Builders of small boats, guided vehicles, outdoor robots and valve drives need a waterproof CAN-bus servo actuator that fits the frames and horns they already use for standard-size servos. Ordinary servos fail there when water gets in or the output wears loose. We sell through dealers, who also do repairs, so a dealer must be able to change the gears with hand tools.

We are a small precision machining shop. Our finest gear hob is module 0.3, and tooling for this product may cost 15,000 euros at most.

The frame has a 42 x 21 mm opening, which the body enters from above. Four M4 screws surround it on 48.5 x 10 mm. Existing linkages put the output axis on the long centre line, 12 mm from the middle of the pattern. The horn has the standard 25-tooth, 5.9 mm spline and an M3 screw. A round 6 mm cable with four cores, for supply and CAN, leaves downward.

| Target | Value |
|---|---|
| Yearly volume | 1,500 |
| Works cost; dealer's shelf price | 130 euros; 390 euros |
| Torque at 12 V | 0.98 N m rated; 3.92 N m stall, up to 1 s |
| Payload | 4 kg on a 25 mm horn |
| Speed at 12 V, no load | 600 deg/s |
| Travel | 360 deg |
| Play at output | 0.8 deg at most |
| Supply | 9 to 12.6 V, 40 W at most |
| Water | IPX7 |
| Temperature | -40 to +85 C |
| Height above frame's top face | 16 mm at most |
| Depth below it, with cable exit | 45 mm at most |
| Mass | 110 g at most |
| Pull on cable | 50 N |

# The design

All heights are from the case's bottom face. x runs from the middle of the case toward the output.

## What the loads ask

The payload is 4 kg × 9.81 × 0.025 m = 0.98 N m, the rated torque. Stall is four times that and puts 157 N on a 25 mm horn. Stall sizes teeth, pins and bearings; rated torque sizes the motor's heat.

## Decisions

**1. The motor stands beside the output.** The case is 40 x 20 mm to enter the opening, so the output, at x = 12, is 8 mm from the end. A 16 mm motor under it would leave no wall. Beside it, at x = -10.35, the pocket leaves 1.6 mm at the end before the outside grooves. The stack below the frame's top face is 10.2 mm of cable boss, 3.3 mm to the motor's rear, 18 mm of motor and 8.9 mm above its face: 40.4 mm. A motor 5 mm longer would break the 45 mm limit.

**2. Five spur stages, 233 : 1.** The bought brushless motor gives 8 mN m rated, 32 mN m peak and 24,000 rpm. The stages are 8:25, 13:43, 14:42 and 13:43 at module 0.3, then 11:25 at module 0.5. I expect 59 to 70 % efficiency at stall. Stall then needs 3.92 / 233 / 0.59 = 28.5 mN m at worst, and rated torque 7.1 mN m. Four stages would be cheaper, but 8:43, 13:43, 13:43 and 11:25 reach only 134 : 1. Even at 75 % efficiency that asks 39 mN m.

The wheels on the centre pin cannot grow. The fourth wheel, 13.2 mm across, passes under the output gear and clears the 4.5 mm shaft by 0.15 mm. One more tooth would touch it.

**3. Hardened steel teeth, made as separate wheels and pinions.** The last mesh carries 3.92 / 0.00625 = 627 N at stall. Over a 5.2 mm face at module 0.5, with a form factor of about 0.3, the root sees some 800 MPa. The mesh before it reaches about 970 MPa. Brass or plastic would fail, so all gears are case-hardened 16MnCr5. A hob cannot run out against a wheel, so each pinion that carries a wheel is hobbed alone. Its wheel is then keyed, pressed and bonded onto its shortened teeth.

**4. Two fixed pins carry four compound gears.** The first and third gears share a 2 mm pin, the second and fourth a 2.5 mm pin. The centre pin bends most. At stall its upper end takes about 610 N, 2.9 mm from the middle of the last pinion. As a simple beam it sees 610 × 2.9 / 1.53 mm³, about 1,150 MPa, against a strength above 2,000 MPa for a dowel pin of 60 HRC. A 2 mm centre pin would see nearly twice that. The bores are lapped to 0.015 mm over the pin's nominal size, because pin clearance adds to the play. That is handwork on four bores a servo, 6,000 a year, still to be timed.

**5. The largest bearing that the end wall allows.** A 687 (7 x 14 x 3.5 mm) sits in the top cover and a 694 (4 x 11 x 4 mm) in the deck. The upper seat leaves a 1 mm end wall; a 16 mm bearing would leave none. The mesh pushes with 627 / cos 25° = 692 N. Its centre is 11.6 mm above the lower bearing's, and the bearings are 16.25 mm apart, so the upper one takes 494 N of its 510 N static rating. The horn's pull can raise this to about 700 N.

**6. An O-ring seals the shaft.** It lies outside the upper bearing, in a closed groove 1.2 mm wide, squeezed by 12 %. A 3 mm lip seal would raise the spline's tip from 14.5 to 16.3 mm above the frame face, past the limit. Each seam has a 0.8 mm silicone ring inboard of the screws, so the screws need no seals. The upper ring bears on a land only 0.9 mm wide beside the bearing seat.

**7. Three milled aluminium case pieces.** A stainless case would weigh about 49 g × 7.9 / 2.7 = 143 g by itself. Die casting would need three dies for 1,500 sets a year, plus machining of every seat. Milled 6061-T6 needs no dies and conducts the motor's heat. The deck's gear, bearing and motor-pilot seats are cut in one set-up, so its centre distances do not depend on re-clamping. The grooves round the middle case are trim.

**8. Absolute sensing at the output.** A magnet on the shaft's inner end faces an angle sensor, so position is known at power-up. Its brass holder is 3.9 mm across and passes through the 4 mm lower bearing, so the shaft lifts out for repair.

**9. The cable plugs in as the cover closes.** A brass anchor, crimped on the jacket, holds a potted four-pin plug. Outward pull presses its flange against the cover's floor; two M1.6 screws take push and twist. A silicone bush seals the cable. Loose wires to the board would be cheaper, but would tie the cover to it during repair.

**10. Heat leaves through the case.** Rated current is about 1.7 A, so copper loss is 1.7² × 0.75 ohm = 2.2 W. At the 6.7 A limit it is 34 W, hence the cut-back after a second. Heat paste surrounds the motor, and a pad joins the six MOSFETs to the bottom cover.

## Making

- Case: milled, tumbled, anodised.
- Shaft: turned, spline milled, gear hobbed, case-hardened up to the spline, ground; spline and seal track nickel-plated.
- Hollow pinions: turned, reamed, hobbed, hardened, ground; bores lapped with the wheel on. Motor pinion: turned, broached, hobbed, hardened.
- Wheels: turned, broached, hobbed, hardened, ground flat.
- Holder and anchor: turned brass. Bush: compression-moulded. Pad: die-cut. Boards: etched and reflowed.
- Bought: motor, bearings, pins, magnet, rings, screws, connectors.

## Assembly and repair

1. Press pins and dowels into the top cover; fit shaft ring and upper bearing.
2. With the spline down, insert the output shaft, then the fourth, third, second and first gears.
3. Fit lower bearing, motor, sensor board and main board to the middle case; solder the motor's pins.
4. Lay in the upper ring and lower the case over the gears.
5. Fit anchor, bush, pad and ring to the bottom cover; close it and tighten four M2 screws.

For repair, the same four screws release both covers. With the spline down, the case lifts off and the gears come out by hand.

## Check against the brief

| Target | Verdict |
|---|---|
| Frame, axis, horn, cable | Met: 40 x 20 mm body, axis at 12 mm, 25-tooth spline, 6 mm cable, M4 holes on 48.5 x 10 mm |
| Height, depth | Met: 14.5 and 40.4 mm |
| Rated torque, payload | Motor has 8 mN m for 7.1; continuous running at +85 C leaves the winding 45 K to its cut-back; its heating has to be worked out, then tested |
| Stall torque | Motor suffices while cool; for a hot one see Supply. The upper bearing exceeds its static rating: about 700 N with a 25 mm horn against 510 N. That is a static safety factor of 510 / 700 = 0.73; bearing handbooks accept 0.5 for slow, smooth turning that may grow slightly rough, but ask 1.5 under shocks. Repeated stalls may dent it, so this stays open: the seat needs a bearing of higher static rating, whose play and friction after stalls are to be tested. Tooth flanks, at an estimated 2,300 MPa, exceed the 1,500 MPa that case-hardened steel stands endlessly; how many stalls they and the roots last must be calculated, then tested |
| Speed | 24,000 / 233 × 6 = 618 deg/s before friction; to be tested |
| Travel | Met; no mechanical stop |
| Play | Missed on some units: about 0.74 deg at mid tolerance, with 0.2 deg scatter. Each is measured; loose ones get a closer fourth gear, still to be drawn |
| Supply | 9 to 12.6 V accepted, with less speed and stall torque at 9 V; 40 W met, as the controller caps the input at 40 W and 3.3 A. The current limit alone would allow 6.7² × 0.75 × 1.43 = 48 W with the winding at 130 C, where its thermistor begins to cut back, and 40 W at 9 V would send 4.4 A through the plug's 4 A pins. At 12 V the cap leaves the hot motor 6.1 A, or 32 × 6.1 / 6.7 = 29 mN m, for the 28.5 that stall may need. Neodymium magnets lose about 0.1 % per kelvin, so 20 K uses that up: unless tests show less friction, the motor needs a winding of lower resistance at the same torque per ampere |
| IPX7, temperature, cable pull | To be tested |
| Mass | Met: rated 91.5 g; my sum of the pieces is 98 g, so the first unit is weighed |
| Gear change | Met for the output shaft and the four compound gears; missed for the motor pinion, which is bonded to a motor soldered to its board. Pinion, motor and main board are stocked as one spare before dealers take on repairs, and four M1.6 screws release it; a worn pinion then costs the customer all three; the buyer must be asked, or the motor given a plug |
| Volume | Not shown: hours for milling from bar to be worked out; hand lapping is the step to watch |
| Cost, price, tooling | Not costed; served by the die-free case and the bought motor, bearings and pins. Pieces, broaches, bush mould and hobs for 25° teeth are to be priced before release |

There is no slip clutch, so a blow on the horn goes straight into the teeth. The buyer has yet to say what blow it must stand; the teeth are then sized for it, or a clutch added.

design.py (build123d, millimetres) builds the pieces and their assembly, and ends with product, the parts list, where each made piece names the folder of its shop programs. Its other words: bodies: what moves as one, the first standing still; joins: how the copies of a body hold; joints: a tree, each at 0 in the pose drawn; couples: gears, screws, belts and cables; cables: drawn only; order: each copy with the way it comes from, and how far; show: about six seconds of the product at work; stands: false if it is held, hung or bolted down; mounted: what a wall, door or bench holds; set: formed after fitting; yearly: how many are made in a year; spec: the ratings, loads, sizes and flows of such a product; drives: what moves each axis; tools: tool points with their payload; tolerances: datums, sizes and fits that matter, by piece. Part 1 of 2:

FILE: design.py
"""Sealed standard-size CAN servo actuator, 12 V, 0.98 N m rated, 3.92 N m at stall."""

import math

from build123d import *


# Pieces are drawn in the case's frame: x toward the output end, z up the output axis from the bottom face.

# Case
CASE_L, CASE_W, CASE_R, EDGE = 40, 20, 2, 0.3
LOWER_SEAM, UPPER_SEAM, SHOULDER_Z = 7.5, 32.5, 39
SCREW_X, SCREW_Y, SCREW_HOLE = 18, 8, 2.2
SCREW_SEAT_Z, SCREW_RECESS_R = 1.8, 2
SCREW_HEAD_D, SCREW_HEAD_H, SCREW_L = 3.4, 1.8, 34
CASE_TAP_DEPTH, CASE_DRILL_DEPTH = 4, 4.8
CORNERS = [(i * SCREW_X, j * SCREW_Y) for i, j in ((1, 1), (-1, 1), (-1, -1), (1, -1))]

# Ears: standard servo mounting face, four M4 screws on 48.5 x 10
EAR_SPAN, EAR_Z, EAR_R, EAR_FILLET = 54, 30.2, 1.5, 0.5
MOUNT_X, MOUNT_Y, MOUNT_D, MOUNT_SLOT = 48.5, 10, 4.5, 3.6

# Grooves round the middle case: four levels; two runs step down a level, four stubs end in a dimple
GROOVE_TOP_Z, GROOVE_PITCH, GROOVE_W, GROOVE_DEPTH, DIMPLE_D = 22, 3, 1.2, 0.5, 2.2
GROOVE_Z = [GROOVE_TOP_Z - k * GROOVE_PITCH for k in range(4)]
SIDE_STEPS, SIDE_DIMPLES = [(-6.5, 2.5), (-6.5, 2.5)], [2.5, -8.4, 4.5, -12.3]
END_STEPS, END_DIMPLES = [(-0.6, 4.1), (-4.5, 0.2)], [6.2, -2.4, 2.3, -6.3]

# Top cover: panel, wedge with its bevel, collar with four index marks
OUTPUT_X = 12
PANEL_Z, WEDGE_Z, COLLAR_Z = 40.1, 40.5, 41.1
PANEL_SIDE = [(-17.3, 8.1), (-6, 8.8), (18.5, 5.3)]
PANEL_CHAMFER_END = 17.2
NOTCH_X, NOTCH_FLOOR_W, NOTCH_MOUTH_W, NOTCH_R = -14.8, 3.6, 7.4, 1.5
WEDGE_ROOT, WEDGE_TIP_W, WEDGE_FILLET = (16, 3.6), 13.4, 0.8
COLLAR_D, TRIM_CHAMFER, MARK_W, MARK_ANGLE, SHAFT_HOLE = 12, 0.25, 0.5, 120, 6.2

# Bottom cover and cable boss
BOSS_D, BOSS_L, BOSS_FILLET, BOSS_BORE, CABLE_D = 13, 10.2, 1, 11, 6
FLOOR_Z, BUSH_TOP, ANCHOR_BORE = 0.8, -4.4, 7.3
BOSS_RIB_D, BOSS_RIB_Z, CABLE_RIB_Z = 11.5, (-8.8, -6), (-9.4, -8.2)

# Cable anchor: crimped on the jacket and screwed to the boss, it takes pull, push and twist, and carries the cable's plug
SLEEVE_D, SLEEVE_BORE, SLEEVE_END_Z, CRIMP_Z, CRIMP_DEPTH, JACKET_Z = 7.2, 6.1, -7.4, -5.9, 0.35, -3.2
FLANGE_D, FLANGE_W, FLANGE_T, SINK_D, ANCHOR_SCREW_PROUD = 13.8, 7.4, 1, 3.3, 0.15
ANCHOR_SCREWS = [(-1, 4.9), (-1, -4.9)]  # off the middle, so that the anchor fits one way only
PLUG_W, PLUG_R, PLUG_KEY, PLUG_H, PLUG_PLAY = 4, 0.8, 1.2, 1.5, 0.05
PLUG_PITCH, PLUG_PIN_D, PLUG_PIN_L, PLUG_CUP_D, PLUG_CUP_L, CORE_D = 2, 0.5, 3.6, 1, 2, 1.4
FLANGE_TOP = FLOOR_Z + FLANGE_T
PLUG_Z = FLANGE_TOP - PLUG_H
PLUG_PINS = [(i * PLUG_PITCH / 2, j * PLUG_PITCH / 2) for j in (-1, 1) for i in (-1, 1)]

# Seams: each has an O-ring in a groove that runs inboard of the screws; the lower has a pilot, the upper two dowels
CORD, GLAND_W, GLAND_DEPTH = 0.8, 1, 0.6
GLAND_Y, LOWER_GLAND_X, UPPER_GLAND_X, GLAND_FROM_SCREW, GLAND_R = 9, 19, 19.5, 2, 4.5
TRAY_INSET, PILOT_H, PILOT_PLAY, PILOT_FROM = 0.9, 1.2, 0.05, -4
DOWELS = [(7.35, 7.1), (-15.6, -3.5)]
LEAD_IN, MOUTH = 0.3, 0.1

# Gear train, 233 : 1. Module, pinion teeth, wheel teeth, and the shift that the pinion gains and the wheel gives up
# Module 0.3 is the finest hob, and pinions of it that go round a pin need five stages for this ratio
STAGE_1 = (0.3, 8, 25, 0.4)
STAGE_2 = (0.3, 13, 43, 0.5)
STAGE_3 = (0.3, 14, 42, 0.5)
STAGE_4 = (0.3, 13, 43, 0.5)
STAGE_5 = (0.5, 11, 25, 0.4)
PRESSURE_ANGLE, PINION_ADDENDUM, KEY_CLEARANCE = 25, 0.9, 0.04
PINION_BACKLASH, WHEEL_BACKLASH = 0.01, 0.03
LAST_WHEELS_BACKLASH = 0.01


def centre_distance(stage):
    module, pinion, wheel, _ = stage
    return module * (pinion + wheel) / 2


def pinion_of(stage):
    return dict(module=stage[0], teeth=stage[1], shift=stage[3], addendum=PINION_ADDENDUM, backlash=PINION_BACKLASH)


def wheel_of(stage, backlash=WHEEL_BACKLASH):
    return dict(module=stage[0], teeth=stage[2], shift=-stage[3], addendum=1, backlash=backlash)


def tip_d(gear):
    return gear["module"] * (gear["teeth"] + 2 * gear["shift"] + 2 * gear["addendum"])


def root_d(gear):
    return gear["module"] * (gear["teeth"] + 2 * gear["shift"] - 2.5)


CENTRE_X = OUTPUT_X - centre_distance(STAGE_5)
REAR_X = CENTRE_X - centre_distance(STAGE_4)
MOTOR_X = REAR_X - centre_distance(STAGE_1)

# Hardened pins, pressed into the top cover and slipped into the deck: diameter, length, the drill before the reamer
CENTRE_PIN, REAR_PIN, DOWEL = (2.5, 20, 2.2), (2, 16, 1.8), (2, 6, 1.8)
CENTRE_PIN_TOP, REAR_PIN_TOP, DOWEL_TOP = 38.2, 37.4, 35.5
PIN_SLIP, PIN_END_ROOM, REAMER_SHORT = 0.01, 0.2, 0.5
RUNNING_FIT = 0.015  # the gears' bores are sized last, by lapping
# x, y, the pin, its upper end
PINS = [(CENTRE_X, 0, CENTRE_PIN, CENTRE_PIN_TOP), (REAR_X, 0, REAR_PIN, REAR_PIN_TOP), *[(x, y, DOWEL, DOWEL_TOP) for x, y in DOWELS]]

# Levels of the gear train, from the motor's face up
MOTOR_Z, DECK_Z, CEILING_Z, END_PLAY = 21.3, 22.5, 35, 0.1
WHEEL_Z, WHEEL_T = (22.65, 23.6, 24.55, 26.1), (0.7, 0.7, 1.3, 3.2)
GEAR_Z, GEAR_T, PINION_OVERRUN = 29.5, 5.2, 0.1
MOTOR_PINION_Z, MOTOR_PINION_L, BOND_PLAY = 22.3, 1.9, 0.025
WHEEL_PRESS, PRESS = 0.01, 0.02
WELL_R, WELL_FROM, WELL_CORNER, OUTPUT_WELL_R, PINION_ROOM_R = 6.8, -13, 3, 6.7, 3.7
COVER_POCKET = (-10.8, 5.6, 13.6, 38)  # centre x, length, width, ceiling


def compound(k, wheel, pinion, pin, seat_d, hub_d, low, high, clock=0):
    """A wheel keyed on a hollow pinion, whose hub runs on a pin from low to high; the pinion is turned by clock degrees in its wheel."""
    mate_top = WHEEL_Z[k + 1] + WHEEL_T[k + 1] if k + 1 < len(WHEEL_Z) else GEAR_Z + GEAR_T
    return dict(wheel=wheel, pinion=pinion, bore=pin[0] + RUNNING_FIT, seat_d=seat_d, hub_d=hub_d, low=low, high=high, clock=clock,
                wheel_z=WHEEL_Z[k], wheel_t=WHEEL_T[k], teeth_top=mate_top + PINION_OVERRUN)


# The first and third gear stand on each other on the rear pin, the second and fourth on the centre pin
FIRST_GEAR = compound(0, wheel_of(STAGE_1), pinion_of(STAGE_2), REAR_PIN, 4.3, 3.3, DECK_Z, WHEEL_Z[2])
SECOND_GEAR = compound(1, wheel_of(STAGE_2), pinion_of(STAGE_3), CENTRE_PIN, 4.6, 3.6, DECK_Z, WHEEL_Z[3], 180 / STAGE_3[1])
THIRD_GEAR = compound(2, wheel_of(STAGE_3), pinion_of(STAGE_4), REAR_PIN, 4.3, 3.3, WHEEL_Z[2], UPPER_SEAM - END_PLAY)
FOURTH_GEAR = compound(3, wheel_of(STAGE_4, LAST_WHEELS_BACKLASH), pinion_of(STAGE_5), CENTRE_PIN, 6, 3.6, WHEEL_Z[3], CEILING_Z - END_PLAY)
OUTPUT_GEAR = wheel_of(STAGE_5, LAST_WHEELS_BACKLASH)

# Output shaft: standard 25T servo spline, M3 horn screw
SPLINE_TEETH, SPLINE_D, SPLINE_ROOT_D, SPLINE_ANGLE = 25, 5.9, 5.3, 90
SPLINE_Z, TIP_Z, TIP_CHAMFER = 40.9, 44.7, 0.35
HORN_THREAD, HORN_TAP_DEPTH, HORN_DRILL_DEPTH = 3, 6.5, 8
UPPER_BEARING, UPPER_INNER_RING_D, UPPER_BEARING_Z = (7, 14, 3.5), 8.9, CEILING_Z  # 687
LOWER_BEARING, LOWER_INNER_RING_D, LOWER_BEARING_Z = (4, 11, 4), 6.2, 18.5  # 694
UPPER_SEAT_D, LOWER_SEAT_D = UPPER_BEARING[1] + 0.02, LOWER_BEARING[1] + 0.02  # for retaining compound
RING_RELIEF_D, RING_RELIEF_Z = 11.5, 38.65  # clears the upper bearing's inner ring
COLLET_D, STUB_D, STUB_FILLET = 8.2, 4.5, 0.3
COLLET_Z = UPPER_BEARING_Z - END_PLAY

# Shaft seal: an O-ring in a closed groove; the spline passes clear through it, and a cone leads it onto its track
SHAFT_CORD, SHAFT_GLAND_D, SHAFT_GLAND_Z, SHAFT_GLAND_W, THROAT_D, LIP_Z = 1, 8.75, 39, 1.2, 7.15, 40.75
TRACK_TOP, SEAL_LEAD_D, SEAL_LEAD_TOP = 40.1, 6.5, 40.5
TRACK_D, TRACK_Z = 6.97, UPPER_BEARING_Z + UPPER_BEARING[2]  # the ring's track leaves room for its nickel, so that the bearing passes over it

# Encoder: magnet in a brass holder on the shaft's inner end; the holder passes through the lower bearing, so the gears lift out
MAGNET_D, MAGNET_T, MAGNET_Z = 3, 2, 13.8
HOLDER_D, HOLDER_BORE, HOLDER_TOP, SHAFT_END_Z, MAGNET_WELL_D = 3.9, 2.5, 18.2, 16.3, 7

# Motor, located by the pilot on its face, with solder pins at its rear
MOTOR_D, MOTOR_L, MOTOR_SHAFT_D, MOTOR_FLAT, MOTOR_SCREW_Y = 16, 18, 1, 0.4, 5
MOTOR_PILOT_D, MOTOR_PILOT_H, MOTOR_CAP_D, MOTOR_CAP_L, MOTOR_TAP_DEPTH, MOTOR_POCKET_D = 5, 0.8, 15.2, 4.5, 3.4, 16.15
BRIDGE_X, BRIDGE_PITCH = MOTOR_X - 0.7, 3.5  # each phase pin stands between its two MOSFETs
PHASE_PINS = [(BRIDGE_X, k * BRIDGE_PITCH) for k in (1, 0, -1)]
HALL_PINS = [(MOTOR_X + (k - 2.5) * 1.27, 6.2) for k in range(6)]
PHASE_PIN_D, SIGNAL_PIN_D, PHASE_HOLE, SIGNAL_HOLE, PIN_TAIL = 0.8, 0.4, 1, 0.65, 0.4

# Boards
BOARD_T, BOARD_Z, BOARD_GAP, BOARD_HOLE = 0.8, 2.3, 0.3, 1.8
POSTS, POST_D = [(2.4, 5.9), (2.4, -5.9)], 3.6
BAY_FROM, BAY_INSET, BAY_Z, RELIEF_W, RELIEF_Z = 4.6, 1.8, 12, 7, 13.1
SENSOR_SCREWS = [(OUTPUT_X, 5), (OUTPUT_X, -5)]
SMALL_SCREW_L, SMALL_TAP_DEPTH, SMALL_DRILL_DEPTH = 4, 3.8, 4.5
HEADER_X, HEADER_PITCH, SOCKET_H = 7.2, 1.27, 4.4
HEADER_PINS = [(HEADER_X, k * HEADER_PITCH) for k in range(-2, 3)]
CABLE_SOCKET_H, BARREL_D, BARREL_HOLE = 2.5, 1.1, 1.3
BARRELS = [(OUTPUT_X + x, y) for x, y in PLUG_PINS]
PAD_L, PAD_W, PAD_T, PAD_R = 7, 9.4, 1, 0.5  # it covers all six MOSFETs, which squeeze it to 0.75

LOW = (Align.CENTER, Align.CENTER, Align.MIN)


# Outlines

def level(z):
    return Plane.XY.offset(z)


def polar(radius, angle):
    return radius * math.cos(angle), radius * math.sin(angle)


def case_outline(inset=0):
    with BuildSketch() as outline:
        RectangleRounded(CASE_L - 2 * inset, CASE_W - 2 * inset, CASE_R - inset)
    return outline.face()


def seam_outline(half_length, inset=0):
    """The centre line of a seam ring, or a line that runs by inset inside it."""
    x, y = half_length - inset, GLAND_Y - inset
    across = SCREW_X + SCREW_Y - (GLAND_FROM_SCREW + inset) * math.sqrt(2)
    half = [(x, across - x), (across - y, y), (y - across, y), (-x, across - x)]
    with BuildSketch() as outline:
        Polygon(*half, *[(-u, -v) for u, v in half], align=None)
        fillet(outline.vertices(), GLAND_R - inset)
    return outline.face()


def gland_outline(half_length):
    with BuildSketch() as gland:
        add(seam_outline(half_length, -GLAND_W / 2))
        add(seam_outline(half_length, GLAND_W / 2), mode=Mode.SUBTRACT)
    return gland.face()


def cropped(face, x_from, x_to, radius):
    """The part of an outline between two x, its new corners rounded."""
    with BuildSketch() as outline:
        add(face)
        with Locations(((x_from + x_to) / 2, 0)):
            Rectangle(x_to - x_from, 2 * CASE_W, mode=Mode.INTERSECT)
        fillet([v for v in outline.vertices() if min(abs(v.X - x_from), abs(v.X - x_to)) < 1e-6], radius)
    return outline.face()


def pilot_outline():
    return cropped(seam_outline(LOWER_GLAND_X, TRAY_INSET + PILOT_PLAY), PILOT_FROM, CASE_L, 0.5)


def bay_outline(gap=0):
    return cropped(seam_outline(LOWER_GLAND_X, BAY_INSET + gap), BAY_FROM + gap, CASE_L, GLAND_R - BAY_INSET - gap)


def relief_outline():
    """Room over the sensor board for its tracks and the socket's tails."""
    end = LOWER_GLAND_X - BAY_INSET
    with BuildSketch() as relief:
        with Locations(((BAY_FROM + end) / 2, 0)):
            RectangleRounded(end - BAY_FROM, RELIEF_W, GLAND_R - BAY_INSET)
    return relief.face()


def ear_outline():
    with BuildSketch() as ears:
        RectangleRounded(EAR_SPAN, CASE_W, EAR_R)
        with GridLocations(MOUNT_X, MOUNT_Y, 2, 2):
            Circle(MOUNT_D / 2, mode=Mode.SUBTRACT)
        with GridLocations(MOUNT_X + MOUNT_D, MOUNT_Y, 2, 2):
            Rectangle(MOUNT_D, MOUNT_SLOT, mode=Mode.SUBTRACT)
    return ears.face()


def well_outline():
    """The room of the four compound gears, open to a round one about the output."""
    with BuildSketch() as well:
        with Locations((WELL_FROM, 0)):
            Rectangle(CENTRE_X - WELL_FROM, 2 * WELL_R, align=(Align.MIN, Align.CENTER))
        fillet(well.vertices().group_by(Axis.X)[0], WELL_CORNER)
        for x, radius in ((CENTRE_X, WELL_R), (OUTPUT_X, OUTPUT_WELL_R)):
            with Locations((x, 0)):
                Circle(radius)
    return well.face()


def plug_outline(play=0):
    """The cable plug's body; one corner is cut off as a key."""
    half = PLUG_W / 2 + play
    with BuildSketch() as plug:
        Polygon((-half, -half), (half, -half), (half, half - PLUG_KEY), (half - PLUG_KEY, half), (-half, half), align=None)
        fillet(plug.vertices(), PLUG_R + play)
    return plug.face()


def groove_runs(steps, dimples, reach):
    """Centre lines of one face's grooves, as (along the face, z)."""
    runs = [[(-reach, GROOVE_Z[2 * k]), (a, GROOVE_Z[2 * k]), (b, GROOVE_Z[2 * k + 1]), (reach, GROOVE_Z[2 * k + 1])] for k, (a, b) in enumerate(steps)]
    return runs + [[(at, z), (-reach if k % 2 else reach, z)] for k, (at, z) in enumerate(zip(dimples, GROOVE_Z))]


def groove_outlines(steps, dimples, reach):
    faces = []
    for run in groove_runs(steps, dimples, reach):
        mitre = [0] * len(run)
        if len(run) > 2:
            mitre[1] = mitre[2] = GROOVE_W / 2 * math.tan(math.atan2(GROOVE_PITCH, run[2][0] - run[1][0]) / 2)
        edges = [[(u + side * m, z + side * GROOVE_W / 2) for (u, z), m in zip(run, mitre)] for side in (-1, 1)]
        faces.append(Face(Wire.make_polygon(edges[0] + edges[1][::-1])))
    return faces


def panel_outline():
    heel, crown, toe = PANEL_SIDE
    with BuildSketch() as panel:
        with BuildLine():
            for side in (1, -1):
                ThreePointArc(*[(x, side * y) for x, y in PANEL_SIDE])
            notch = [heel, (heel[0], NOTCH_MOUTH_W / 2), (NOTCH_X, NOTCH_FLOOR_W / 2)]
            Polyline(*notch, *[(x, -y) for x, y in notch[::-1]])
            Line(toe, (toe[0], -toe[1]))
        make_face()
        fillet([v for v in panel.vertices() if abs(v.X - NOTCH_X) < 1e-6], NOTCH_R)
    return panel.face()


def wedge_outline():
    """The collar's foot, flaring out to the output end."""
    x, y = WEDGE_ROOT
    with BuildSketch() as wedge:
        Polygon((x, -y), (CASE_L / 2, -WEDGE_TIP_W / 2), (CASE_L / 2, WEDGE_TIP_W / 2), (x, y), align=None)
        with Locations((OUTPUT_X, 0)):
            Circle(COLLAR_D / 2)
        fillet([v for v in wedge.vertices() if x < v.X < OUTPUT_X + COLLAR_D / 2 and abs(v.Y) > y], WEDGE_FILLET)
    return wedge.face()


def recess_outline(x, y):
    """The open corner recess of a case screw's head."""
    reach = 3 * SCREW_RECESS_R
    with BuildSketch() as recess:
        with Locations((x + math.copysign(reach / 2 - SCREW_RECESS_R, x), y + math.copysign(reach / 2 - SCREW_RECESS_R, y))):
            RectangleRounded(reach, reach, SCREW_RECESS_R)
    return recess.face()


def half_tooth(gear, radius):
    """Half the angle that an involute tooth covers at a radius."""
    module, teeth, pressure = gear["module"], gear["teeth"], math.radians(PRESSURE_ANGLE)
    roll = math.acos(min(module * teeth / 2 * math.cos(pressure) / radius, 1))
    thick = module * (math.pi / 2 + 2 * gear["shift"] * math.tan(pressure)) - gear["backlash"]
    return thick / (module * teeth) + math.tan(pressure) - pressure - math.tan(roll) + roll


def gear_outline(gear, outside_d=None):
    """Involute spur teeth with rounded roots, the first on +x."""
    teeth, tip, root = gear["teeth"], (outside_d or tip_d(gear)) / 2, root_d(gear) / 2
    foot = max(root + gear["module"] / 4, gear["module"] * teeth / 2 * math.cos(math.radians(PRESSURE_ANGLE)))
    radii, pitch, edges = (foot, (foot + tip) / 2, tip), 2 * math.pi / teeth, []
    for k in range(teeth):
        flanks = [[polar(r, k * pitch + side * half_tooth(gear, r)) for r in radii] for side in (-1, 1)]
        edges += [Edge.make_three_point_arc(*flank) for flank in flanks]
        edges.append(Edge.make_three_point_arc(flanks[0][2], polar(tip, k * pitch), flanks[1][2]))
        edges.append(Edge.make_three_point_arc(flanks[1][0], polar(root, (k + 0.5) * pitch), polar(foot, (k + 1) * pitch - half_tooth(gear, foot))))
    face = Face(Wire(edges))
    return face if face.normal_at().Z > 0 else -face


def keyed_bore(gear, crown=0):
    """Corners of a wheel's broached bore: it grips the pinion's shortened teeth, with a key in each gap."""
    pinion, clock = gear["pinion"], math.radians(gear["clock"])
    outer, root, pitch = gear["seat_d"] / 2, root_d(pinion) / 2, 2 * math.pi / pinion["teeth"]
    inner = root + 0.6 * pinion["module"]
    flank = [(root + KEY_CLEARANCE, 0.42 * pitch), (inner, half_tooth(pinion, inner) + 0.01 / inner), (outer, half_tooth(pinion, outer) + 0.03 / outer)]
    tooth = [(r, -a) for r, a in flank] + [(outer + crown, 0)] + flank[::-1]
    return [polar(r, clock + k * pitch + a) for k in range(pinion["teeth"]) for r, a in tooth]


def half_section(points):
    """Half the section of a turned piece, as (radius, z)."""
    return Plane.XZ * Face(Wire.make_polygon(points))


def drilled(d, depth):
    """A blind hole down from z = 0, with the drill's point."""
    point = d / 2 / math.tan(math.radians(59))
    return Solid.revolve(half_section([(0, 0), (d / 2, 0), (d / 2, -depth), (0, -depth - point)]), 360, Axis.Z)


def tapped(d, pitch, tap_depth, drill_depth):
    return drilled(d - pitch, drill_depth).fuse(Solid.make_cylinder(d / 2, tap_depth, Plane.XY.offset(-tap_depth)))


def countersunk(d, mouth_d):
    """A 90 degree mouth down from z = 0."""
    return Solid.make_cone(d / 2, mouth_d / 2, (mouth_d - d) / 2, level((d - mouth_d) / 2))


def reamed(d, drill_d, depth):
    """A pin's blind seat down from z = 0, with its mouth."""
    return drilled(drill_d, depth + REAMER_SHORT).fuse(Solid.make_cylinder(d / 2, depth, level(-depth)), countersunk(d, d + 2 * MOUTH))


def cover_seats():
    """The pins' seats in the top cover, as (x, y, mouth, diameter, drill, depth)."""
    mouths = (CEILING_Z, UPPER_SEAM, UPPER_SEAM, UPPER_SEAM)
    return [(x, y, z, d, drill_d, top + PIN_END_ROOM - z) for (x, y, (d, _, drill_d), top), z in zip(PINS, mouths)]


def case_seats():
    """The same in the middle case; the rear pin's is open to the motor's face."""
    mouths = (DECK_Z, DECK_Z, UPPER_SEAM, UPPER_SEAM)
    return [(x, y, z, d + PIN_SLIP, drill_d, z - top + length + PIN_END_ROOM) for (x, y, (d, length, drill_d), top), z in zip(PINS, mouths)]


def upward(x, y, z):
    """The place of a hole or screw that points up from z."""
    return Location((x, y, z), (180, 0, 0))


def edges_at(builder, z):
    return builder.edges().filter_by(Plane.XY).filter_by_position(Axis.Z, z - 1e-4, z + 1e-4)


def rim(builder, x, y, z, d):
    """The round edge of a diameter about (x, y) at z."""
    return [e for e in edges_at(builder, z).filter_by(GeomType.CIRCLE) if abs(e.radius - d / 2) < 1e-4 and (e.arc_center - Vector(x, y, z)).length < 1e-4]


# Case

def make_top_cover():
    bearing_top = UPPER_BEARING_Z + UPPER_BEARING[2]
    with BuildPart() as cover:
        extrude(level(UPPER_SEAM) * case_outline(), SHOULDER_Z - UPPER_SEAM, (0, 0, 1))
        chamfer(edges_at(cover, SHOULDER_Z), EDGE)
        extrude(level(SHOULDER_Z) * panel_outline(), PANEL_Z - SHOULDER_Z, (0, 0, 1))
        chamfer(edges_at(cover, PANEL_Z), TRIM_CHAMFER)
        with BuildSketch(level(SHOULDER_Z)):
            add(panel_outline())
            with Locations((PANEL_CHAMFER_END, 0)):
                Rectangle(CASE_L, CASE_W, align=(Align.MIN, Align.CENTER), mode=Mode.INTERSECT)
        extrude(amount=PANEL_Z - SHOULDER_Z)
        extrude(level(SHOULDER_Z) * wedge_outline(), WEDGE_Z - SHOULDER_Z, (0, 0, 1))
        with Locations((OUTPUT_X, 0, WEDGE_Z)):
            Cylinder(COLLAR_D / 2, COLLAR_Z - WEDGE_Z, align=LOW)
        chamfer(edges_at(cover, COLLAR_Z), TRIM_CHAMFER)
        # The bevel carries the edge chamfer on up the wedge
        foot, rise = SHOULDER_Z - EDGE, WEDGE_Z - SHOULDER_Z + EDGE
        with BuildSketch(Plane.XZ):
            Polygon((CASE_L / 2, foot), (CASE_L / 2, WEDGE_Z), (CASE_L / 2 - rise, WEDGE_Z), align=None)
        extrude(amount=CASE_W / 2 - CASE_R, both=True, mode=Mode.SUBTRACT)
        # Index marks
        deep = MARK_W / 2 / math.tan(math.radians(MARK_ANGLE / 2))
        for across, along in (((1, 0, 0), (0, -1, 0)), ((0, 1, 0), (1, 0, 0))):
            with BuildSketch(Plane((OUTPUT_X, 0, COLLAR_Z), across, along)):
                Polygon((0, -deep), (MARK_W, deep), (-MARK_W, deep), align=None)
            extrude(amount=COLLAR_D / 2, both=True, mode=Mode.SUBTRACT)
        # Pocket, the last pinion's room, the bearing's seat and the shaft ring's groove
        x, length, width, ceiling = COVER_POCKET
        with BuildSketch(level(UPPER_SEAM)):
            with Locations((x, 0)):
                SlotOverall(width, length, rotation=90)
        extrude(amount=ceiling - UPPER_SEAM, mode=Mode.SUBTRACT)
        with Locations((CENTRE_X, 0, UPPER_SEAM)):
            Cylinder(PINION_ROOM_R, CEILING_Z - UPPER_SEAM, align=LOW, mode=Mode.SUBTRACT)
        with Locations((OUTPUT_X, 0, UPPER_SEAM)):
            for d, top in ((UPPER_SEAT_D, bearing_top), (RING_RELIEF_D, RING_RELIEF_Z), (THROAT_D, LIP_Z), (SHAFT_HOLE, COLLAR_Z)):
                Cylinder(d / 2, top - UPPER_SEAM, align=LOW, mode=Mode.SUBTRACT)
        with Locations((OUTPUT_X, 0, SHAFT_GLAND_Z)):
            Cylinder(SHAFT_GLAND_D / 2, SHAFT_GLAND_W, align=LOW, mode=Mode.SUBTRACT)
        for z, d in ((UPPER_SEAM, UPPER_SEAT_D), (RING_RELIEF_Z, THROAT_D)):
            with Locations(upward(OUTPUT_X, 0, z)):
                add(countersunk(d, d + 2 * MOUTH), mode=Mode.SUBTRACT)
        # Seats of the two gear pins and the two dowels, and the case screws' threads
        for x, y, z, d, drill_d, depth in cover_seats():
            with Locations(upward(x, y, z)):
                add(reamed(d, drill_d, depth), mode=Mode.SUBTRACT)
        with Locations(*[upward(x, y, UPPER_SEAM) for x, y in CORNERS]):
            add(tapped(2, 0.4, CASE_TAP_DEPTH, CASE_DRILL_DEPTH), mode=Mode.SUBTRACT)
    return cover.part


def make_middle_case():
    post_z, pilot_z = BOARD_Z + BOARD_T, LOWER_SEAM - PILOT_H
    with BuildPart() as grooves:
        for face in groove_outlines(SIDE_STEPS, SIDE_DIMPLES, CASE_L / 2 + 1):
            for y in (-CASE_W / 2, CASE_W / 2):
                extrude(Pos(0, y) * (Plane.XZ * face), CASE_R, both=True)
        for face in groove_outlines(END_STEPS, END_DIMPLES, CASE_W / 2 - CASE_R):
            for x in (-CASE_L / 2, CASE_L / 2):
                extrude(Pos(x, 0) * (Plane.YZ * face), CASE_R, both=True)
        extrude(case_outline(GROOVE_DEPTH), UPPER_SEAM, (0, 0, 1), mode=Mode.SUBTRACT)
    with BuildPart() as case:
        # Body and ears, blended underneath
        extrude(level(LOWER_SEAM) * case_outline(), EAR_Z - LOWER_SEAM, (0, 0, 1))
        with Locations((0, 0, EAR_Z)):
            Box(EAR_SPAN + 2, CASE_W + 2, UPPER_SEAM - EAR_Z, align=LOW)
        fillet([e for e in edges_at(case, EAR_Z) if abs(e.center().X) <= CASE_L / 2 + 1e-4 and abs(e.center().Y) <= CASE_W / 2 + 1e-4], EAR_FILLET)
        extrude(ear_outline(), UPPER_SEAM, (0, 0, 1), mode=Mode.INTERSECT)
        add(grooves.part, mode=Mode.SUBTRACT)
        for side in (1, -1):
            faces = [Plane((x, side * CASE_W / 2, z), z_dir=(0, side, 0)) for x, z in zip(SIDE_DIMPLES, GROOVE_Z)]
            faces += [Plane((side * CASE_L / 2, y, z), z_dir=(side, 0, 0)) for y, z in zip(END_DIMPLES, GROOVE_Z)]
            with Locations(*faces):
                add(drilled(DIMPLE_D, GROOVE_DEPTH + 0.05), mode=Mode.SUBTRACT)
        # Pilot, board posts and the upper ring's groove
        extrude(level(UPPER_SEAM) * gland_outline(UPPER_GLAND_X), GLAND_DEPTH, (0, 0, -1), mode=Mode.SUBTRACT)
        extrude(level(pilot_z) * pilot_outline(), PILOT_H, (0, 0, 1))
        with Locations(*[(x, y, post_z) for x, y in POSTS]):
            Cylinder(POST_D / 2, pilot_z - post_z, align=LOW)
        # Gear well, open from above all the way down to the deck
        extrude(level(DECK_Z) * well_outline(), UPPER_SEAM - DECK_Z, (0, 0, 1), mode=Mode.SUBTRACT)
        # Motor pocket, board bay and magnet well
        with Locations((MOTOR_X, 0, 0)):
            Cylinder(MOTOR_POCKET_D / 2, MOTOR_Z, align=LOW, mode=Mode.SUBTRACT)
        extrude(bay_outline(), BAY_Z, (0, 0, 1), mode=Mode.SUBTRACT)
        extrude(relief_outline(), RELIEF_Z, (0, 0, 1), mode=Mode.SUBTRACT)
        with Locations((OUTPUT_X, 0, 0)):
            Cylinder(MAGNET_WELL_D / 2, DECK_Z, align=LOW, mode=Mode.SUBTRACT)
        # Seats of the lower bearing, the motor's pilot, the gear pins and the dowels, all cut in one set-up
        for x, d, low in ((OUTPUT_X, LOWER_SEAT_D, LOWER_BEARING_Z), (MOTOR_X, MOTOR_PILOT_D, MOTOR_Z)):
            with Locations((x, 0, low)):
                Cylinder(d / 2, DECK_Z - low, align=LOW, mode=Mode.SUBTRACT)
        chamfer(rim(case, OUTPUT_X, 0, DECK_Z, LOWER_SEAT_D), LEAD_IN)
        for x, y, z, d, drill_d, depth in case_seats():
            with Locations((x, y, z)):
                add(reamed(d, drill_d, depth), mode=Mode.SUBTRACT)
        with Locations(*[(x, y, LOWER_SEAM) for x, y in CORNERS]):
            Cylinder(SCREW_HOLE / 2, UPPER_SEAM - LOWER_SEAM, align=LOW, mode=Mode.SUBTRACT)
        with Locations((MOTOR_X, MOTOR_SCREW_Y, MOTOR_Z), (MOTOR_X, -MOTOR_SCREW_Y, MOTOR_Z)):
            Cylinder(BOARD_HOLE / 2, DECK_Z - MOTOR_Z, align=LOW, mode=Mode.SUBTRACT)
        with Locations(*[upward(x, y, post_z) for x, y in POSTS], *[upward(x, y, BAY_Z) for x, y in SENSOR_SCREWS]):
            add(tapped(1.6, 0.35, SMALL_TAP_DEPTH, SMALL_DRILL_DEPTH), mode=Mode.SUBTRACT)
    return case.part


def make_bottom_cover():
    with BuildPart() as cover:
        extrude(case_outline(), LOWER_SEAM, (0, 0, 1))
        chamfer(edges_at(cover, 0), EDGE)
        with Locations((OUTPUT_X, 0, -BOSS_L)):
            Cylinder(BOSS_D / 2, BOSS_L, align=LOW)
        fillet(rim(cover, OUTPUT_X, 0, 0, BOSS_D), BOSS_FILLET)
        chamfer(rim(cover, OUTPUT_X, 0, -BOSS_L, BOSS_D), 0.2)
        for x, y in CORNERS:
            extrude(recess_outline(x, y), SCREW_SEAT_Z, (0, 0, 1), mode=Mode.SUBTRACT)
        with Locations(*CORNERS):
            Cylinder(SCREW_HOLE / 2, LOWER_SEAM, align=LOW, mode=Mode.SUBTRACT)
        # Tray, ring groove, the bores for cable bush and anchor, and the anchor's threads
        extrude(level(FLOOR_Z) * seam_outline(LOWER_GLAND_X, TRAY_INSET), LOWER_SEAM, (0, 0, 1), mode=Mode.SUBTRACT)
        chamfer(max(cover.faces().sort_by(Axis.Z)[-1].inner_wires(), key=lambda wire: wire.length).edges(), MOUTH)
        extrude(level(LOWER_SEAM) * gland_outline(LOWER_GLAND_X), GLAND_DEPTH, (0, 0, -1), mode=Mode.SUBTRACT)
        for d, top in ((BOSS_BORE, BUSH_TOP), (ANCHOR_BORE, FLOOR_Z)):
            with Locations((OUTPUT_X, 0, -BOSS_L)):
                Cylinder(d / 2, top + BOSS_L, align=LOW, mode=Mode.SUBTRACT)
        chamfer(rim(cover, OUTPUT_X, 0, -BOSS_L, BOSS_BORE) + rim(cover, OUTPUT_X, 0, FLOOR_Z, ANCHOR_BORE), MOUTH)
        with Locations(*[(OUTPUT_X + x, y, FLOOR_Z) for x, y in ANCHOR_SCREWS]):
            add(tapped(1.6, 0.35, SMALL_TAP_DEPTH, SMALL_DRILL_DEPTH), mode=Mode.SUBTRACT)
    return cover.part


def ribs(foot, crest, levels, half):
    """Part of a half section, running upward: a flat-topped rib at each level."""
    return [p for z in levels for p in ((foot, z - half), (crest, z - half / 2), (crest, z + half / 2), (foot, z + half))]


def cable_bush_section():
    """Two ribs outside and two inside are squeezed between boss and cable; a bead snaps into the anchor's crimp."""
    bore, body, cup, floor = CABLE_D / 2, BOSS_BORE / 2 + 0.03, SLEEVE_D / 2 - 0.1, SLEEVE_END_Z - 0.1
    inner = [*ribs(bore, bore - 0.3, CABLE_RIB_Z, 0.5), (bore, floor), (cup, floor), *ribs(cup, cup - CRIMP_DEPTH, [CRIMP_Z], 0.8)]
    return [(bore, -BOSS_L), (body, -BOSS_L), *ribs(body, BOSS_RIB_D / 2, BOSS_RIB_Z, 0.8), (body, BUSH_TOP - 0.5), (body - LEAD_IN, BUSH_TOP), (cup, BUSH_TOP), *inner[::-1]]


def make_cable_bush():
    with BuildPart() as bush:
        revolve(half_section(cable_bush_section()), Axis.Z)
    return bush.part


def make_cable_anchor(crimp=CRIMP_DEPTH):
    bore, sleeve = SLEEVE_BORE / 2, SLEEVE_D / 2
    inner, outer = (ribs(r, r - crimp, [CRIMP_Z], 0.8) if crimp else [] for r in (bore, sleeve))
    with BuildPart() as anchor:
        revolve(half_section([(0, PLUG_Z), (bore, PLUG_Z), *inner[::-1], (bore, SLEEVE_END_Z), (sleeve - 0.2, SLEEVE_END_Z), (sleeve, SLEEVE_END_Z + 0.2), *outer,
                              (sleeve, FLOOR_Z), (FLANGE_D / 2, FLOOR_Z), (FLANGE_D / 2, FLANGE_TOP), (0, FLANGE_TOP)]), Axis.Z)
        Box(FLANGE_W, 2 * FLANGE_D, 4 * BOSS_L, mode=Mode.INTERSECT)
        extrude(plug_outline(PLUG_PLAY), FLANGE_TOP, (0, 0, 1), mode=Mode.SUBTRACT)
        with Locations(*[(x, y, FLANGE_TOP) for x, y in ANCHOR_SCREWS]):
            CounterSinkHole(BOARD_HOLE / 2, SINK_D / 2, FLANGE_T, 90)
    return anchor.part


def make_thermal_pad():
    with BuildPart() as pad:
        with BuildSketch():
            RectangleRounded(PAD_L, PAD_W, PAD_R)
        extrude(amount=PAD_T)
    return pad.part


# Gears and shafts

def spline_corners():
    """V-shaped serrations; their flanks run on past the blank and meet there."""
    half_pitch, flank = math.pi / SPLINE_TEETH, math.radians(SPLINE_ANGLE / 2)
    crest = SPLINE_ROOT_D / 2 * math.sin(flank) / math.sin(flank - half_pitch)
    return [polar(SPLINE_ROOT_D / 2 if k % 2 else crest, k * half_pitch) for k in range(2 * SPLINE_TEETH)]


def cut_teeth(gear, low, top):
    """The gaps between the teeth, from one level to another."""
    past = tip_d(gear) + 0.04
    gaps = Face(Wire.make_circle(past)) - gear_outline(gear, past)
    return Solid.extrude(level(low) * gaps.face(), (0, 0, top - low))


def output_shaft_section():
    spline, gear, upper, lower, nose = SPLINE_D / 2, tip_d(OUTPUT_GEAR) / 2, UPPER_BEARING[0] / 2, LOWER_BEARING[0] / 2, (HOLDER_BORE + PRESS) / 2
    seat, gear_top = LOWER_BEARING_Z + LOWER_BEARING[2], GEAR_Z + GEAR_T
    return [(0, SHAFT_END_Z), (nose - LEAD_IN, SHAFT_END_Z), (nose, SHAFT_END_Z + LEAD_IN), (nose, HOLDER_TOP), (lower - 0.1, HOLDER_TOP), (lower, HOLDER_TOP + 0.2),
            (lower, seat), (STUB_D / 2, seat), (STUB_D / 2, GEAR_Z), (gear, GEAR_Z), (gear, gear_top), (COLLET_D / 2, gear_top),
            (COLLET_D / 2, COLLET_Z), (upper, COLLET_Z), (upper, TRACK_Z), (TRACK_D / 2, TRACK_Z), (TRACK_D / 2, TRACK_TOP), (SEAL_LEAD_D / 2, SEAL_LEAD_TOP), (spline, SEAL_LEAD_TOP),
            (spline, TIP_Z - TIP_CHAMFER), (spline - TIP_CHAMFER, TIP_Z), (0, TIP_Z)]


def make_output_shaft():
    with BuildPart() as shaft:
        revolve(half_section(output_shaft_section()), Axis.Z)
        fillet(rim(shaft, 0, 0, GEAR_Z, STUB_D), STUB_FILLET)
        add(cut_teeth(OUTPUT_GEAR, GEAR_Z, GEAR_Z + GEAR_T), mode=Mode.SUBTRACT)
        with BuildSketch(level(SPLINE_Z)):
            Circle(SPLINE_D)
            Polygon(*spline_corners(), align=None, mode=Mode.SUBTRACT)
        extrude(amount=TIP_Z - SPLINE_Z, mode=Mode.SUBTRACT)
        with Locations((0, 0, TIP_Z)):
            add(tapped(HORN_THREAD, 0.5, HORN_TAP_DEPTH, HORN_DRILL_DEPTH), mode=Mode.SUBTRACT)
        chamfer(rim(shaft, 0, 0, TIP_Z, HORN_THREAD), 0.2)
    return shaft.part


def pinion_section(gear):
    """A hub for the pin, and a pinion whose teeth are shortened where its wheel sits."""
    bore, hub, seat, tip = gear["bore"] / 2, gear["hub_d"] / 2, (gear["seat_d"] + WHEEL_PRESS) / 2, tip_d(gear["pinion"]) / 2
    low, wheel_z, step, top, high = gear["low"], gear["wheel_z"], gear["wheel_z"] + gear["wheel_t"], gear["teeth_top"], gear["high"]
    foot = [(hub, low), (hub, wheel_z)] if low < wheel_z else []
    return [(bore, low), *foot, (seat - 0.05, wheel_z), (seat, wheel_z + 0.15), (seat, step), (tip, step), (tip, top), (hub, top), (hub, high),
            (bore + MOUTH, high), (bore, high - MOUTH)]


def hollow_pinion(gear):
    with BuildPart() as pinion:
        revolve(half_section(pinion_section(gear)), Axis.Z)
        add(cut_teeth(gear["pinion"], gear["wheel_z"], gear["teeth_top"]), mode=Mode.SUBTRACT)
    return pinion.part


def make_first_pinion():
    return hollow_pinion(FIRST_GEAR)


def make_second_pinion():
    return hollow_pinion(SECOND_GEAR)


def make_third_pinion():
    return hollow_pinion(THIRD_GEAR)


def make_fourth_pinion():
    return hollow_pinion(FOURTH_GEAR)


def keyed_wheel(gear):
    with BuildPart() as wheel:
        extrude(gear_outline(gear["wheel"]), gear["wheel_t"], (0, 0, 1))
        with BuildSketch():
            Polygon(*keyed_bore(gear, 0.1), align=None)
            Circle(gear["seat_d"] / 2, mode=Mode.INTERSECT)
        extrude(amount=gear["wheel_t"], mode=Mode.SUBTRACT)
    return wheel.part


def make_first_wheel():
    return keyed_wheel(FIRST_GEAR)


def make_second_wheel():
    return keyed_wheel(SECOND_GEAR)


def make_third_wheel():
    return keyed_wheel(THIRD_GEAR)


def make_fourth_wheel():
    return keyed_wheel(FOURTH_GEAR)


def flatted_shaft(play=0):
    """The motor shaft's end, with its flat toward +x."""
    with BuildSketch() as section:
        Circle((MOTOR_SHAFT_D + play) / 2)
        with Locations((MOTOR_FLAT + play / 2, 0)):
            Rectangle(MOTOR_SHAFT_D, MOTOR_SHAFT_D, align=(Align.MIN, Align.CENTER), mode=Mode.SUBTRACT)
    return section.face()


def make_motor_pinion():
    with BuildPart() as pinion:
        extrude(gear_outline(pinion_of(STAGE_1)), MOTOR_PINION_L, (0, 0, 1))
        extrude(flatted_shaft(BOND_PLAY), MOTOR_PINION_L, (0, 0, 1), mode=Mode.SUBTRACT)
    return pinion.part


def magnet_holder_section():
    pocket, floor = MAGNET_D / 2 + 0.05, MAGNET_Z + MAGNET_T
    return [(pocket, MAGNET_Z), (HOLDER_D / 2 - 0.2, MAGNET_Z), (HOLDER_D / 2, MAGNET_Z + LEAD_IN), (HOLDER_D / 2, HOLDER_TOP), (HOLDER_BORE / 2, HOLDER_TOP), (HOLDER_BORE / 2, floor), (pocket, floor)]


def make_magnet_holder():
    with BuildPart() as holder:
        revolve(half_section(magnet_holder_section()), Axis.Z)
    return holder.part


# Boards

def main_board_outline():
    return seam_outline(LOWER_GLAND_X, TRAY_INSET + BOARD_GAP)


def make_main_board():
    with BuildPart() as board:
        with BuildSketch():
            add(main_board_outline())
            for places, d in ((POSTS, BOARD_HOLE), (PHASE_PINS, PHASE_HOLE), (HALL_PINS + HEADER_PINS, SIGNAL_HOLE), (BARRELS, BARREL_HOLE)):
                with Locations(*places):
                    Circle(d / 2, mode=Mode.SUBTRACT)
        extrude(amount=BOARD_T)
    return board.part


def make_sensor_board():
    with BuildPart() as board:
        with BuildSketch():
            add(bay_outline(BOARD_GAP))
            for places, d in ((SENSOR_SCREWS, BOARD_HOLE), (HEADER_PINS, SIGNAL_HOLE)):
                with Locations(*places):
                    Circle(d / 2, mode=Mode.SUBTRACT)
        extrude(amount=BOARD_T)
    return board.part


# Bought parts

def make_motor():
    """The can hangs from its mounting face at z = 0."""
    pin = MOTOR_Z - MOTOR_L - BOARD_Z + PIN_TAIL
    with BuildPart() as motor:
        with Locations((0, 0, MOTOR_CAP_L - MOTOR_L)):
            Cylinder(MOTOR_D / 2, MOTOR_L - MOTOR_CAP_L, align=LOW)
        chamfer(motor.edges().filter_by(GeomType.CIRCLE), LEAD_IN)
        with Locations((0, 0, -MOTOR_L)):
            Cylinder(MOTOR_CAP_D / 2, MOTOR_CAP_L, align=LOW)
        Cylinder(MOTOR_PILOT_D / 2 - 0.005, MOTOR_PILOT_H, align=LOW)
        chamfer(edges_at(motor, MOTOR_PILOT_H) + edges_at(motor, -MOTOR_L), 0.2)
        with Locations((0, 0, 1 - MOTOR_L)):
            Cylinder(MOTOR_SHAFT_D / 2 + 0.03, MOTOR_L, align=LOW, mode=Mode.SUBTRACT)
        with Locations((0, 0, 2.5 - MOTOR_L)):
            Cylinder(3.9, MOTOR_L - 5, align=LOW, mode=Mode.SUBTRACT)
        with Locations((0, MOTOR_SCREW_Y, -MOTOR_TAP_DEPTH), (0, -MOTOR_SCREW_Y, -MOTOR_TAP_DEPTH)):
            Cylinder(0.8, MOTOR_TAP_DEPTH, align=LOW, mode=Mode.SUBTRACT)
        for pins, d in ((PHASE_PINS, PHASE_PIN_D), (HALL_PINS, SIGNAL_PIN_D)):
            with Locations(*[(x - MOTOR_X, y, -MOTOR_L - pin) for x, y in pins]):
                Cylinder(d / 2, pin, align=LOW)
    return motor.part


def make_motor_rotor():
    with BuildPart() as rotor:
        with Locations((0, 0, 1.1 - MOTOR_L)):
            Cylinder(MOTOR_SHAFT_D / 2, MOTOR_L - 1.1 + MOTOR_PINION_Z - MOTOR_Z, align=LOW)
        extrude(level(MOTOR_PINION_Z - MOTOR_Z) * flatted_shaft(), MOTOR_PINION_L, (0, 0, 1))
        with Locations((0, 0, 2.6 - MOTOR_L)):
            Cylinder(3.7, MOTOR_L - 5.2, align=LOW)
    return rotor.part


def ring(bore, outside, width, edge=0):
    with BuildPart() as part:
        with BuildSketch():
            Circle(outside / 2)
            Circle(bore / 2, mode=Mode.SUBTRACT)
        extrude(amount=width)
        if edge:
            chamfer(part.edges().filter_by(GeomType.CIRCLE), edge)
    return part.part


def make_upper_inner_ring():
    return ring(UPPER_BEARING[0], UPPER_INNER_RING_D, UPPER_BEARING[2], 0.1)

def make_upper_outer_ring():
    return ring(UPPER_INNER_RING_D + 0.2, *UPPER_BEARING[1:], 0.15)


def make_lower_inner_ring():
    return ring(LOWER_BEARING[0], LOWER_INNER_RING_D, LOWER_BEARING[2], 0.1)


def make_lower_outer_ring():
    return ring(LOWER_INNER_RING_D + 0.2, *LOWER_BEARING[1:], 0.15)


def hardened_pin(pin):
    """Its chamfered end, which goes into the cover, stands on z = 0."""
    (d, length, _), lead = pin, 0.35
    with BuildPart() as part:
        with Locations((0, 0, lead)):
            Cylinder(d / 2, length - lead, align=LOW)
        fillet(edges_at(part, length), 0.08 * d)
        Cone(d / 2 - lead * math.tan(math.radians(15)), d / 2, lead, align=LOW)
    return part.part


def make_centre_pin():
    return hardened_pin(CENTRE_PIN)


def make_rear_pin():
    return hardened_pin(REAR_PIN)


def make_dowel():
    return hardened_pin(DOWEL)


def make_magnet():
    with BuildPart() as magnet:
        Cylinder(MAGNET_D / 2, MAGNET_T, align=LOW)
    return magnet.part


def make_shaft_ring():
    with BuildPart() as seal:
        Torus((UPPER_BEARING[0] + SHAFT_GLAND_D) / 4, SHAFT_CORD / 2)
    return seal.part


def seam_ring(half_length):
    """An O-ring as it lies in its groove."""
    path = seam_outline(half_length).outer_wire()
    with BuildPart() as seal:
        with BuildSketch(Plane(path @ 0, z_dir=path % 0)):
            Circle(CORD / 2)
        sweep(path=path)
    return seal.part


def make_upper_seam_ring():
    return seam_ring(UPPER_GLAND_X)


def make_lower_seam_ring():
    return seam_ring(LOWER_GLAND_X)


def make_case_screw():
    with BuildPart() as screw:
        Cylinder(SCREW_HEAD_D / 2, SCREW_HEAD_H, align=LOW)
        fillet(edges_at(screw, SCREW_HEAD_H), 0.4)
        with Locations((0, 0, -SCREW_L)):
            Cylinder(1, SCREW_L, align=LOW)
        chamfer(edges_at(screw, -SCREW_L), 0.25)
        with BuildSketch(level(SCREW_HEAD_H)):
            RegularPolygon(0.75, 6, major_radius=False)
        extrude(amount=-1.1, mode=Mode.SUBTRACT)
    return screw.part


def make_small_screw():
    with BuildPart() as screw:
        Cylinder(1.6, 1.3, align=LOW)
        fillet(edges_at(screw, 1.3), 0.6)
        with Locations((0, 0, -SMALL_SCREW_L)):
            Cylinder(0.8, SMALL_SCREW_L, align=LOW)
        chamfer(edges_at(screw, -SMALL_SCREW_L), 0.2)
        with BuildSketch(level(1.3)):
            Rectangle(1.6, 0.4)
            Rectangle(0.4, 1.6)
        extrude(amount=-0.8, mode=Mode.SUBTRACT)
    return screw.part


def make_anchor_screw():
    """Countersunk; its cone, carried on, would be SINK_D across at z = 0."""
    head, top = 1.5, ANCHOR_SCREW_PROUD
    with BuildPart() as screw:
        revolve(half_section([(0, top), (head, top), (head, head - SINK_D / 2), (0.8, 0.8 - SINK_D / 2),
                              (0.8, top - SMALL_SCREW_L + 0.2), (0.6, top - SMALL_SCREW_L), (0, top - SMALL_SCREW_L)]), Axis.Z)
        with BuildSketch(level(top)):
            Rectangle(1.6, 0.4)
            Rectangle(0.4, 1.6)
        extrude(amount=-0.7, mode=Mode.SUBTRACT)
    return screw.part


def make_cable_plug():
    with BuildPart() as plug:
        extrude(plug_outline(), PLUG_H, (0, 0, 1))
        with Locations(*[(x, y, -PLUG_CUP_L) for x, y in PLUG_PINS]):
            Cylinder(PLUG_CUP_D / 2, PLUG_CUP_L, align=LOW)
            Cylinder(PLUG_PIN_D / 2, PLUG_CUP_L + PLUG_H + PLUG_PIN_L, align=LOW)
        chamfer(edges_at(plug, PLUG_H + PLUG_PIN_L), 0.15)
    return plug.part


def make_cable_socket():
    """It stands on the main board at z = 0; the plug's pins enter its barrels from under the board."""
    with BuildPart() as socket:
        Box(2 * PLUG_PITCH, 2 * PLUG_PITCH, CABLE_SOCKET_H, align=LOW)
        with Locations(*[(x, y, -BOARD_T) for x, y in PLUG_PINS]):
            Cylinder(BARREL_D / 2, BOARD_T, align=LOW)
            Cylinder(PLUG_PIN_D / 2, BOARD_T + CABLE_SOCKET_H, align=LOW, mode=Mode.SUBTRACT)
            Cone(PLUG_PIN_D / 2 + 0.2, PLUG_PIN_D / 2, 0.4, align=LOW, mode=Mode.SUBTRACT)
    return socket.part


def make_sensor_header():
    """It stands on the main board at z = 0; its pins reach 3 into the socket."""
    body = BAY_Z - 2 * BOARD_T - BOARD_Z - SOCKET_H - 0.3
    with BuildPart() as header:
        for z in (0, body - 1.5):
            with Locations((0, 0, z)):
                Box(2.1, len(HEADER_PINS) * HEADER_PITCH, 1.5, align=LOW)
        with Locations(*[(0, y, -BOARD_T - PIN_TAIL) for _, y in HEADER_PINS]):
            Cylinder(SIGNAL_PIN_D / 2, BOARD_T + PIN_TAIL + body + 3.3, align=LOW)
    return header.part


def make_sensor_socket():
    with BuildPart() as socket:
        Box(1.8, len(HEADER_PINS) * HEADER_PITCH + 0.4, SOCKET_H, align=LOW)
        with Locations(*[(0, y) for _, y in HEADER_PINS]):
            Cylinder(SIGNAL_PIN_D / 2, SOCKET_H + BOARD_T + PIN_TAIL, align=LOW)
            Cylinder(SIGNAL_PIN_D / 2, SOCKET_H - 1, align=LOW, mode=Mode.SUBTRACT)
    return socket.part


STAND = Location(Plane((0, 0, EAR_SPAN / 2), x_dir=(0, 0, 1), z_dir=(-1, 0, 0)))
UP, DOWN = [-1, 0, 0], [1, 0, 0]


def at(x=0, y=0, z=0, turn=0):
    return STAND * Location((x, y, z), (0, 0, turn))


def under(x, y, z):
    return STAND * upward(x, y, z)


def point(x, y, z):
    return [round(v, 3) for v in at(x, y, z).position]


if __name__ == "__main__":
    dowel, case_screw, small_screw, anchor_screw = make_dowel(), make_case_screw(), make_small_screw(), make_anchor_screw()
    assembly = Compound(children=[
        at() * make_middle_case(),  # Middle case-1
        at() * make_top_cover(),  # Top cover-1
        at() * make_bottom_cover(),  # Bottom cover-1
        *[under(x, y, SCREW_SEAT_Z) * case_screw for x, y in CORNERS],  # Case screw
        *[under(x, y, DOWEL_TOP) * dowel for x, y in DOWELS],  # Dowel
        at(z=UPPER_SEAM - GLAND_DEPTH / 2) * make_upper_seam_ring(),  # Upper seam O-ring-1
        at(z=LOWER_SEAM - GLAND_DEPTH / 2) * make_lower_seam_ring(),  # Lower seam O-ring-1
        at(OUTPUT_X, z=SHAFT_GLAND_Z + SHAFT_GLAND_W / 2) * make_shaft_ring(),  # Shaft O-ring-1
        at(OUTPUT_X) * make_cable_bush(),  # Cable bush-1
        at(OUTPUT_X) * make_cable_anchor(),  # Cable anchor-1
        at(OUTPUT_X, z=PLUG_Z) * make_cable_plug(),  # Cable plug-1
        *[at(OUTPUT_X + x, y, FLANGE_TOP) * anchor_screw for x, y in ANCHOR_SCREWS],  # Anchor screw
        at(OUTPUT_X) * make_output_shaft(),  # Output shaft-1
        at(OUTPUT_X, z=UPPER_BEARING_Z) * make_upper_inner_ring(),  # Upper bearing inner ring-1
        at(OUTPUT_X, z=UPPER_BEARING_Z) * make_upper_outer_ring(),  # Upper bearing outer ring-1
        at(OUTPUT_X, z=LOWER_BEARING_Z) * make_lower_inner_ring(),  # Lower bearing inner ring-1
        at(OUTPUT_X, z=LOWER_BEARING_Z) * make_lower_outer_ring(),  # Lower bearing outer ring-1
        at(OUTPUT_X) * make_magnet_holder(),  # Magnet holder-1
        at(OUTPUT_X, z=MAGNET_Z) * make_magnet(),  # Encoder magnet-1
        under(CENTRE_X, 0, CENTRE_PIN_TOP) * make_centre_pin(),  # Centre pin-1
        under(REAR_X, 0, REAR_PIN_TOP) * make_rear_pin(),  # Rear pin-1
        at(CENTRE_X) * make_fourth_pinion(),  # Fourth pinion-1
        at(CENTRE_X, z=WHEEL_Z[3]) * make_fourth_wheel(),  # Fourth gear wheel-1
        at(REAR_X) * make_third_pinion(),  # Third pinion-1
        at(REAR_X, z=WHEEL_Z[2]) * make_third_wheel(),  # Third gear wheel-1
        at(CENTRE_X, turn=SECOND_GEAR["clock"]) * make_second_pinion(),  # Second pinion-1
        at(CENTRE_X, z=WHEEL_Z[1]) * make_second_wheel(),  # Second gear wheel-1
        at(REAR_X) * make_first_pinion(),  # First pinion-1
        at(REAR_X, z=WHEEL_Z[0]) * make_first_wheel(),  # First gear wheel-1
        at(MOTOR_X, z=MOTOR_Z) * make_motor(),  # Motor-1
        at(MOTOR_X, z=MOTOR_Z) * make_motor_rotor(),  # Motor rotor-1
        at(MOTOR_X, z=MOTOR_PINION_Z) * make_motor_pinion(),  # Motor pinion-1
        *[at(MOTOR_X, side * MOTOR_SCREW_Y, DECK_Z) * small_screw for side in (1, -1)],  # Small screw
        *[under(x, y, BAY_Z - BOARD_T) * small_screw for x, y in SENSOR_SCREWS],  # Small screw
        *[under(x, y, BOARD_Z) * small_screw for x, y in POSTS],  # Small screw
        at(z=BAY_Z - BOARD_T) * make_sensor_board(),  # Sensor board-1
        at(HEADER_X, z=BAY_Z - BOARD_T - SOCKET_H) * make_sensor_socket(),  # Sensor socket-1
        at(z=BOARD_Z) * make_main_board(),  # Main board-1
        at(HEADER_X, z=BOARD_Z + BOARD_T) * make_sensor_header(),  # Sensor header-1
        at(OUTPUT_X, z=BOARD_Z + BOARD_T) * make_cable_socket(),  # Cable socket-1
        at(BRIDGE_X, z=FLOOR_Z) * make_thermal_pad(),  # Thermal pad-1
    ])

CASE = {"material": "aluminium 6061-T6", "finish": "black anodised aluminium"}
GEAR = {"material": "case-hardening steel 16MnCr5", "finish": "steel"}
MOTOR = "brushless inner-rotor motor 16 x 18, four poles, with Hall sensors and winding thermistor, 12 V, 24000 rpm, 0.75 ohm, 8 mN m rated, 32 mN m peak"
BEARING_687 = "ball bearing 687, 7 x 14 x 3.5, chrome steel, C0 510 N"
BEARING_694 = "ball bearing 694ZZ, 4 x 11 x 4, chrome steel, C0 350 N"
CORE_COLOURS = ["red", "black", "yellow", "green"]
COMPOUNDS = {"First": FIRST_GEAR, "Second": SECOND_GEAR, "Third": THIRD_GEAR, "Fourth": FOURTH_GEAR}
GENERAL = "ISO 2768-fH"


def bought_pin(pin):
    return {"bought": f"hardened dowel pin {pin[0]} m6 x {pin[1]}, steel, ISO 8734", "material": "hardened steel, 60 HRC", "finish": "ground steel"}


def hinge(name, x, z):
    return {"name": name, "type": "hinge", "on": "case", "moves": name, "at": point(x, 0, z), "axis": UP}


def mesh(follows, drive, stage, between):
    return {"follows": follows, "drive": drive, "ratio": -stage[2] / stage[1], "between": between}


def female(d, pitch, x, y, z, to):
    return {"male": False, "d": d, "pitch": pitch, "from": [x, y, z], "to": [x, y, to]}


def gear_group(name):
    return {"group": f"{name.lower()} gear", "steps": [{"put": [f"{name} pinion-1"]}, {"put": [f"{name} gear wheel-1"], "from": DOWN, "travel": 5}]}


def seat(x, y, z, size="H7", position=0.02):
    return {"at": [x, y, z], "size": size, "position": position}


def journal(bearing, z):
    """A light push fit in the bearing's inner ring."""
    return {"at": [bearing[0] / 2, 0, z + 1], "size": "h5", "ra": 0.2}


def shoulder(x, y, z, place=0.02):
    return {"at": [x, y, z], "place": place}


def pinion_fits(gear):
    end = (gear["bore"] + gear["hub_d"]) / 4 + MOUTH / 2
    size = "H7" if gear is FOURTH_GEAR else "H9"  # the last pinion's clearance counts most in the play at the spline
    wheel_seat = {"at": [0, 0, round(gear["wheel_z"] + gear["wheel_t"] / 2, 2)], "d": round(gear["seat_d"] + WHEEL_PRESS, 2), "size": "h5", "position": 0.01}
    return [{"at": [0, 0, round(gear["teeth_top"] - 0.5, 2)], "size": size, "ra": 0.4}, wheel_seat, shoulder(end, 0, gear["low"], 0.01), shoulder(end, 0, gear["high"], 0.01)]


product = {
    "name": "Waterproof CAN-bus servo actuator",
    "yearly": 1500,
    "pieces": {
        "Top cover": {"folder": "top_cover", **CASE},
        "Middle case": {"folder": "middle_case", **CASE},
        "Bottom cover": {"folder": "bottom_cover", **CASE},
        "Cable bush": {"folder": "cable_bush", "material": "silicone", "finish": "black rubber"},
        "Cable anchor": {"folder": "cable_anchor", "material": "brass C260", "finish": "brass", "set": True},
        "Thermal pad": {"folder": "thermal_pad", "material": "silicone", "finish": "light blue rubber"},
        "Output shaft": {"folder": "output_shaft", **GEAR, "finish": "nickel steel"},
        **{f"{name} pinion": {"folder": f"{name.lower()}_pinion", **GEAR} for name in COMPOUNDS},
        **{f"{name} gear wheel": {"folder": f"{name.lower()}_wheel", **GEAR} for name in COMPOUNDS},
        "Motor pinion": {"folder": "motor_pinion", **GEAR},
        "Magnet holder": {"folder": "magnet_holder", "material": "brass C360", "finish": "brass"},
        "Main board": {"folder": "main_board", "material": "FR4", "finish": "green plastic"},
        "Sensor board": {"folder": "sensor_board", "material": "FR4", "finish": "green plastic"},
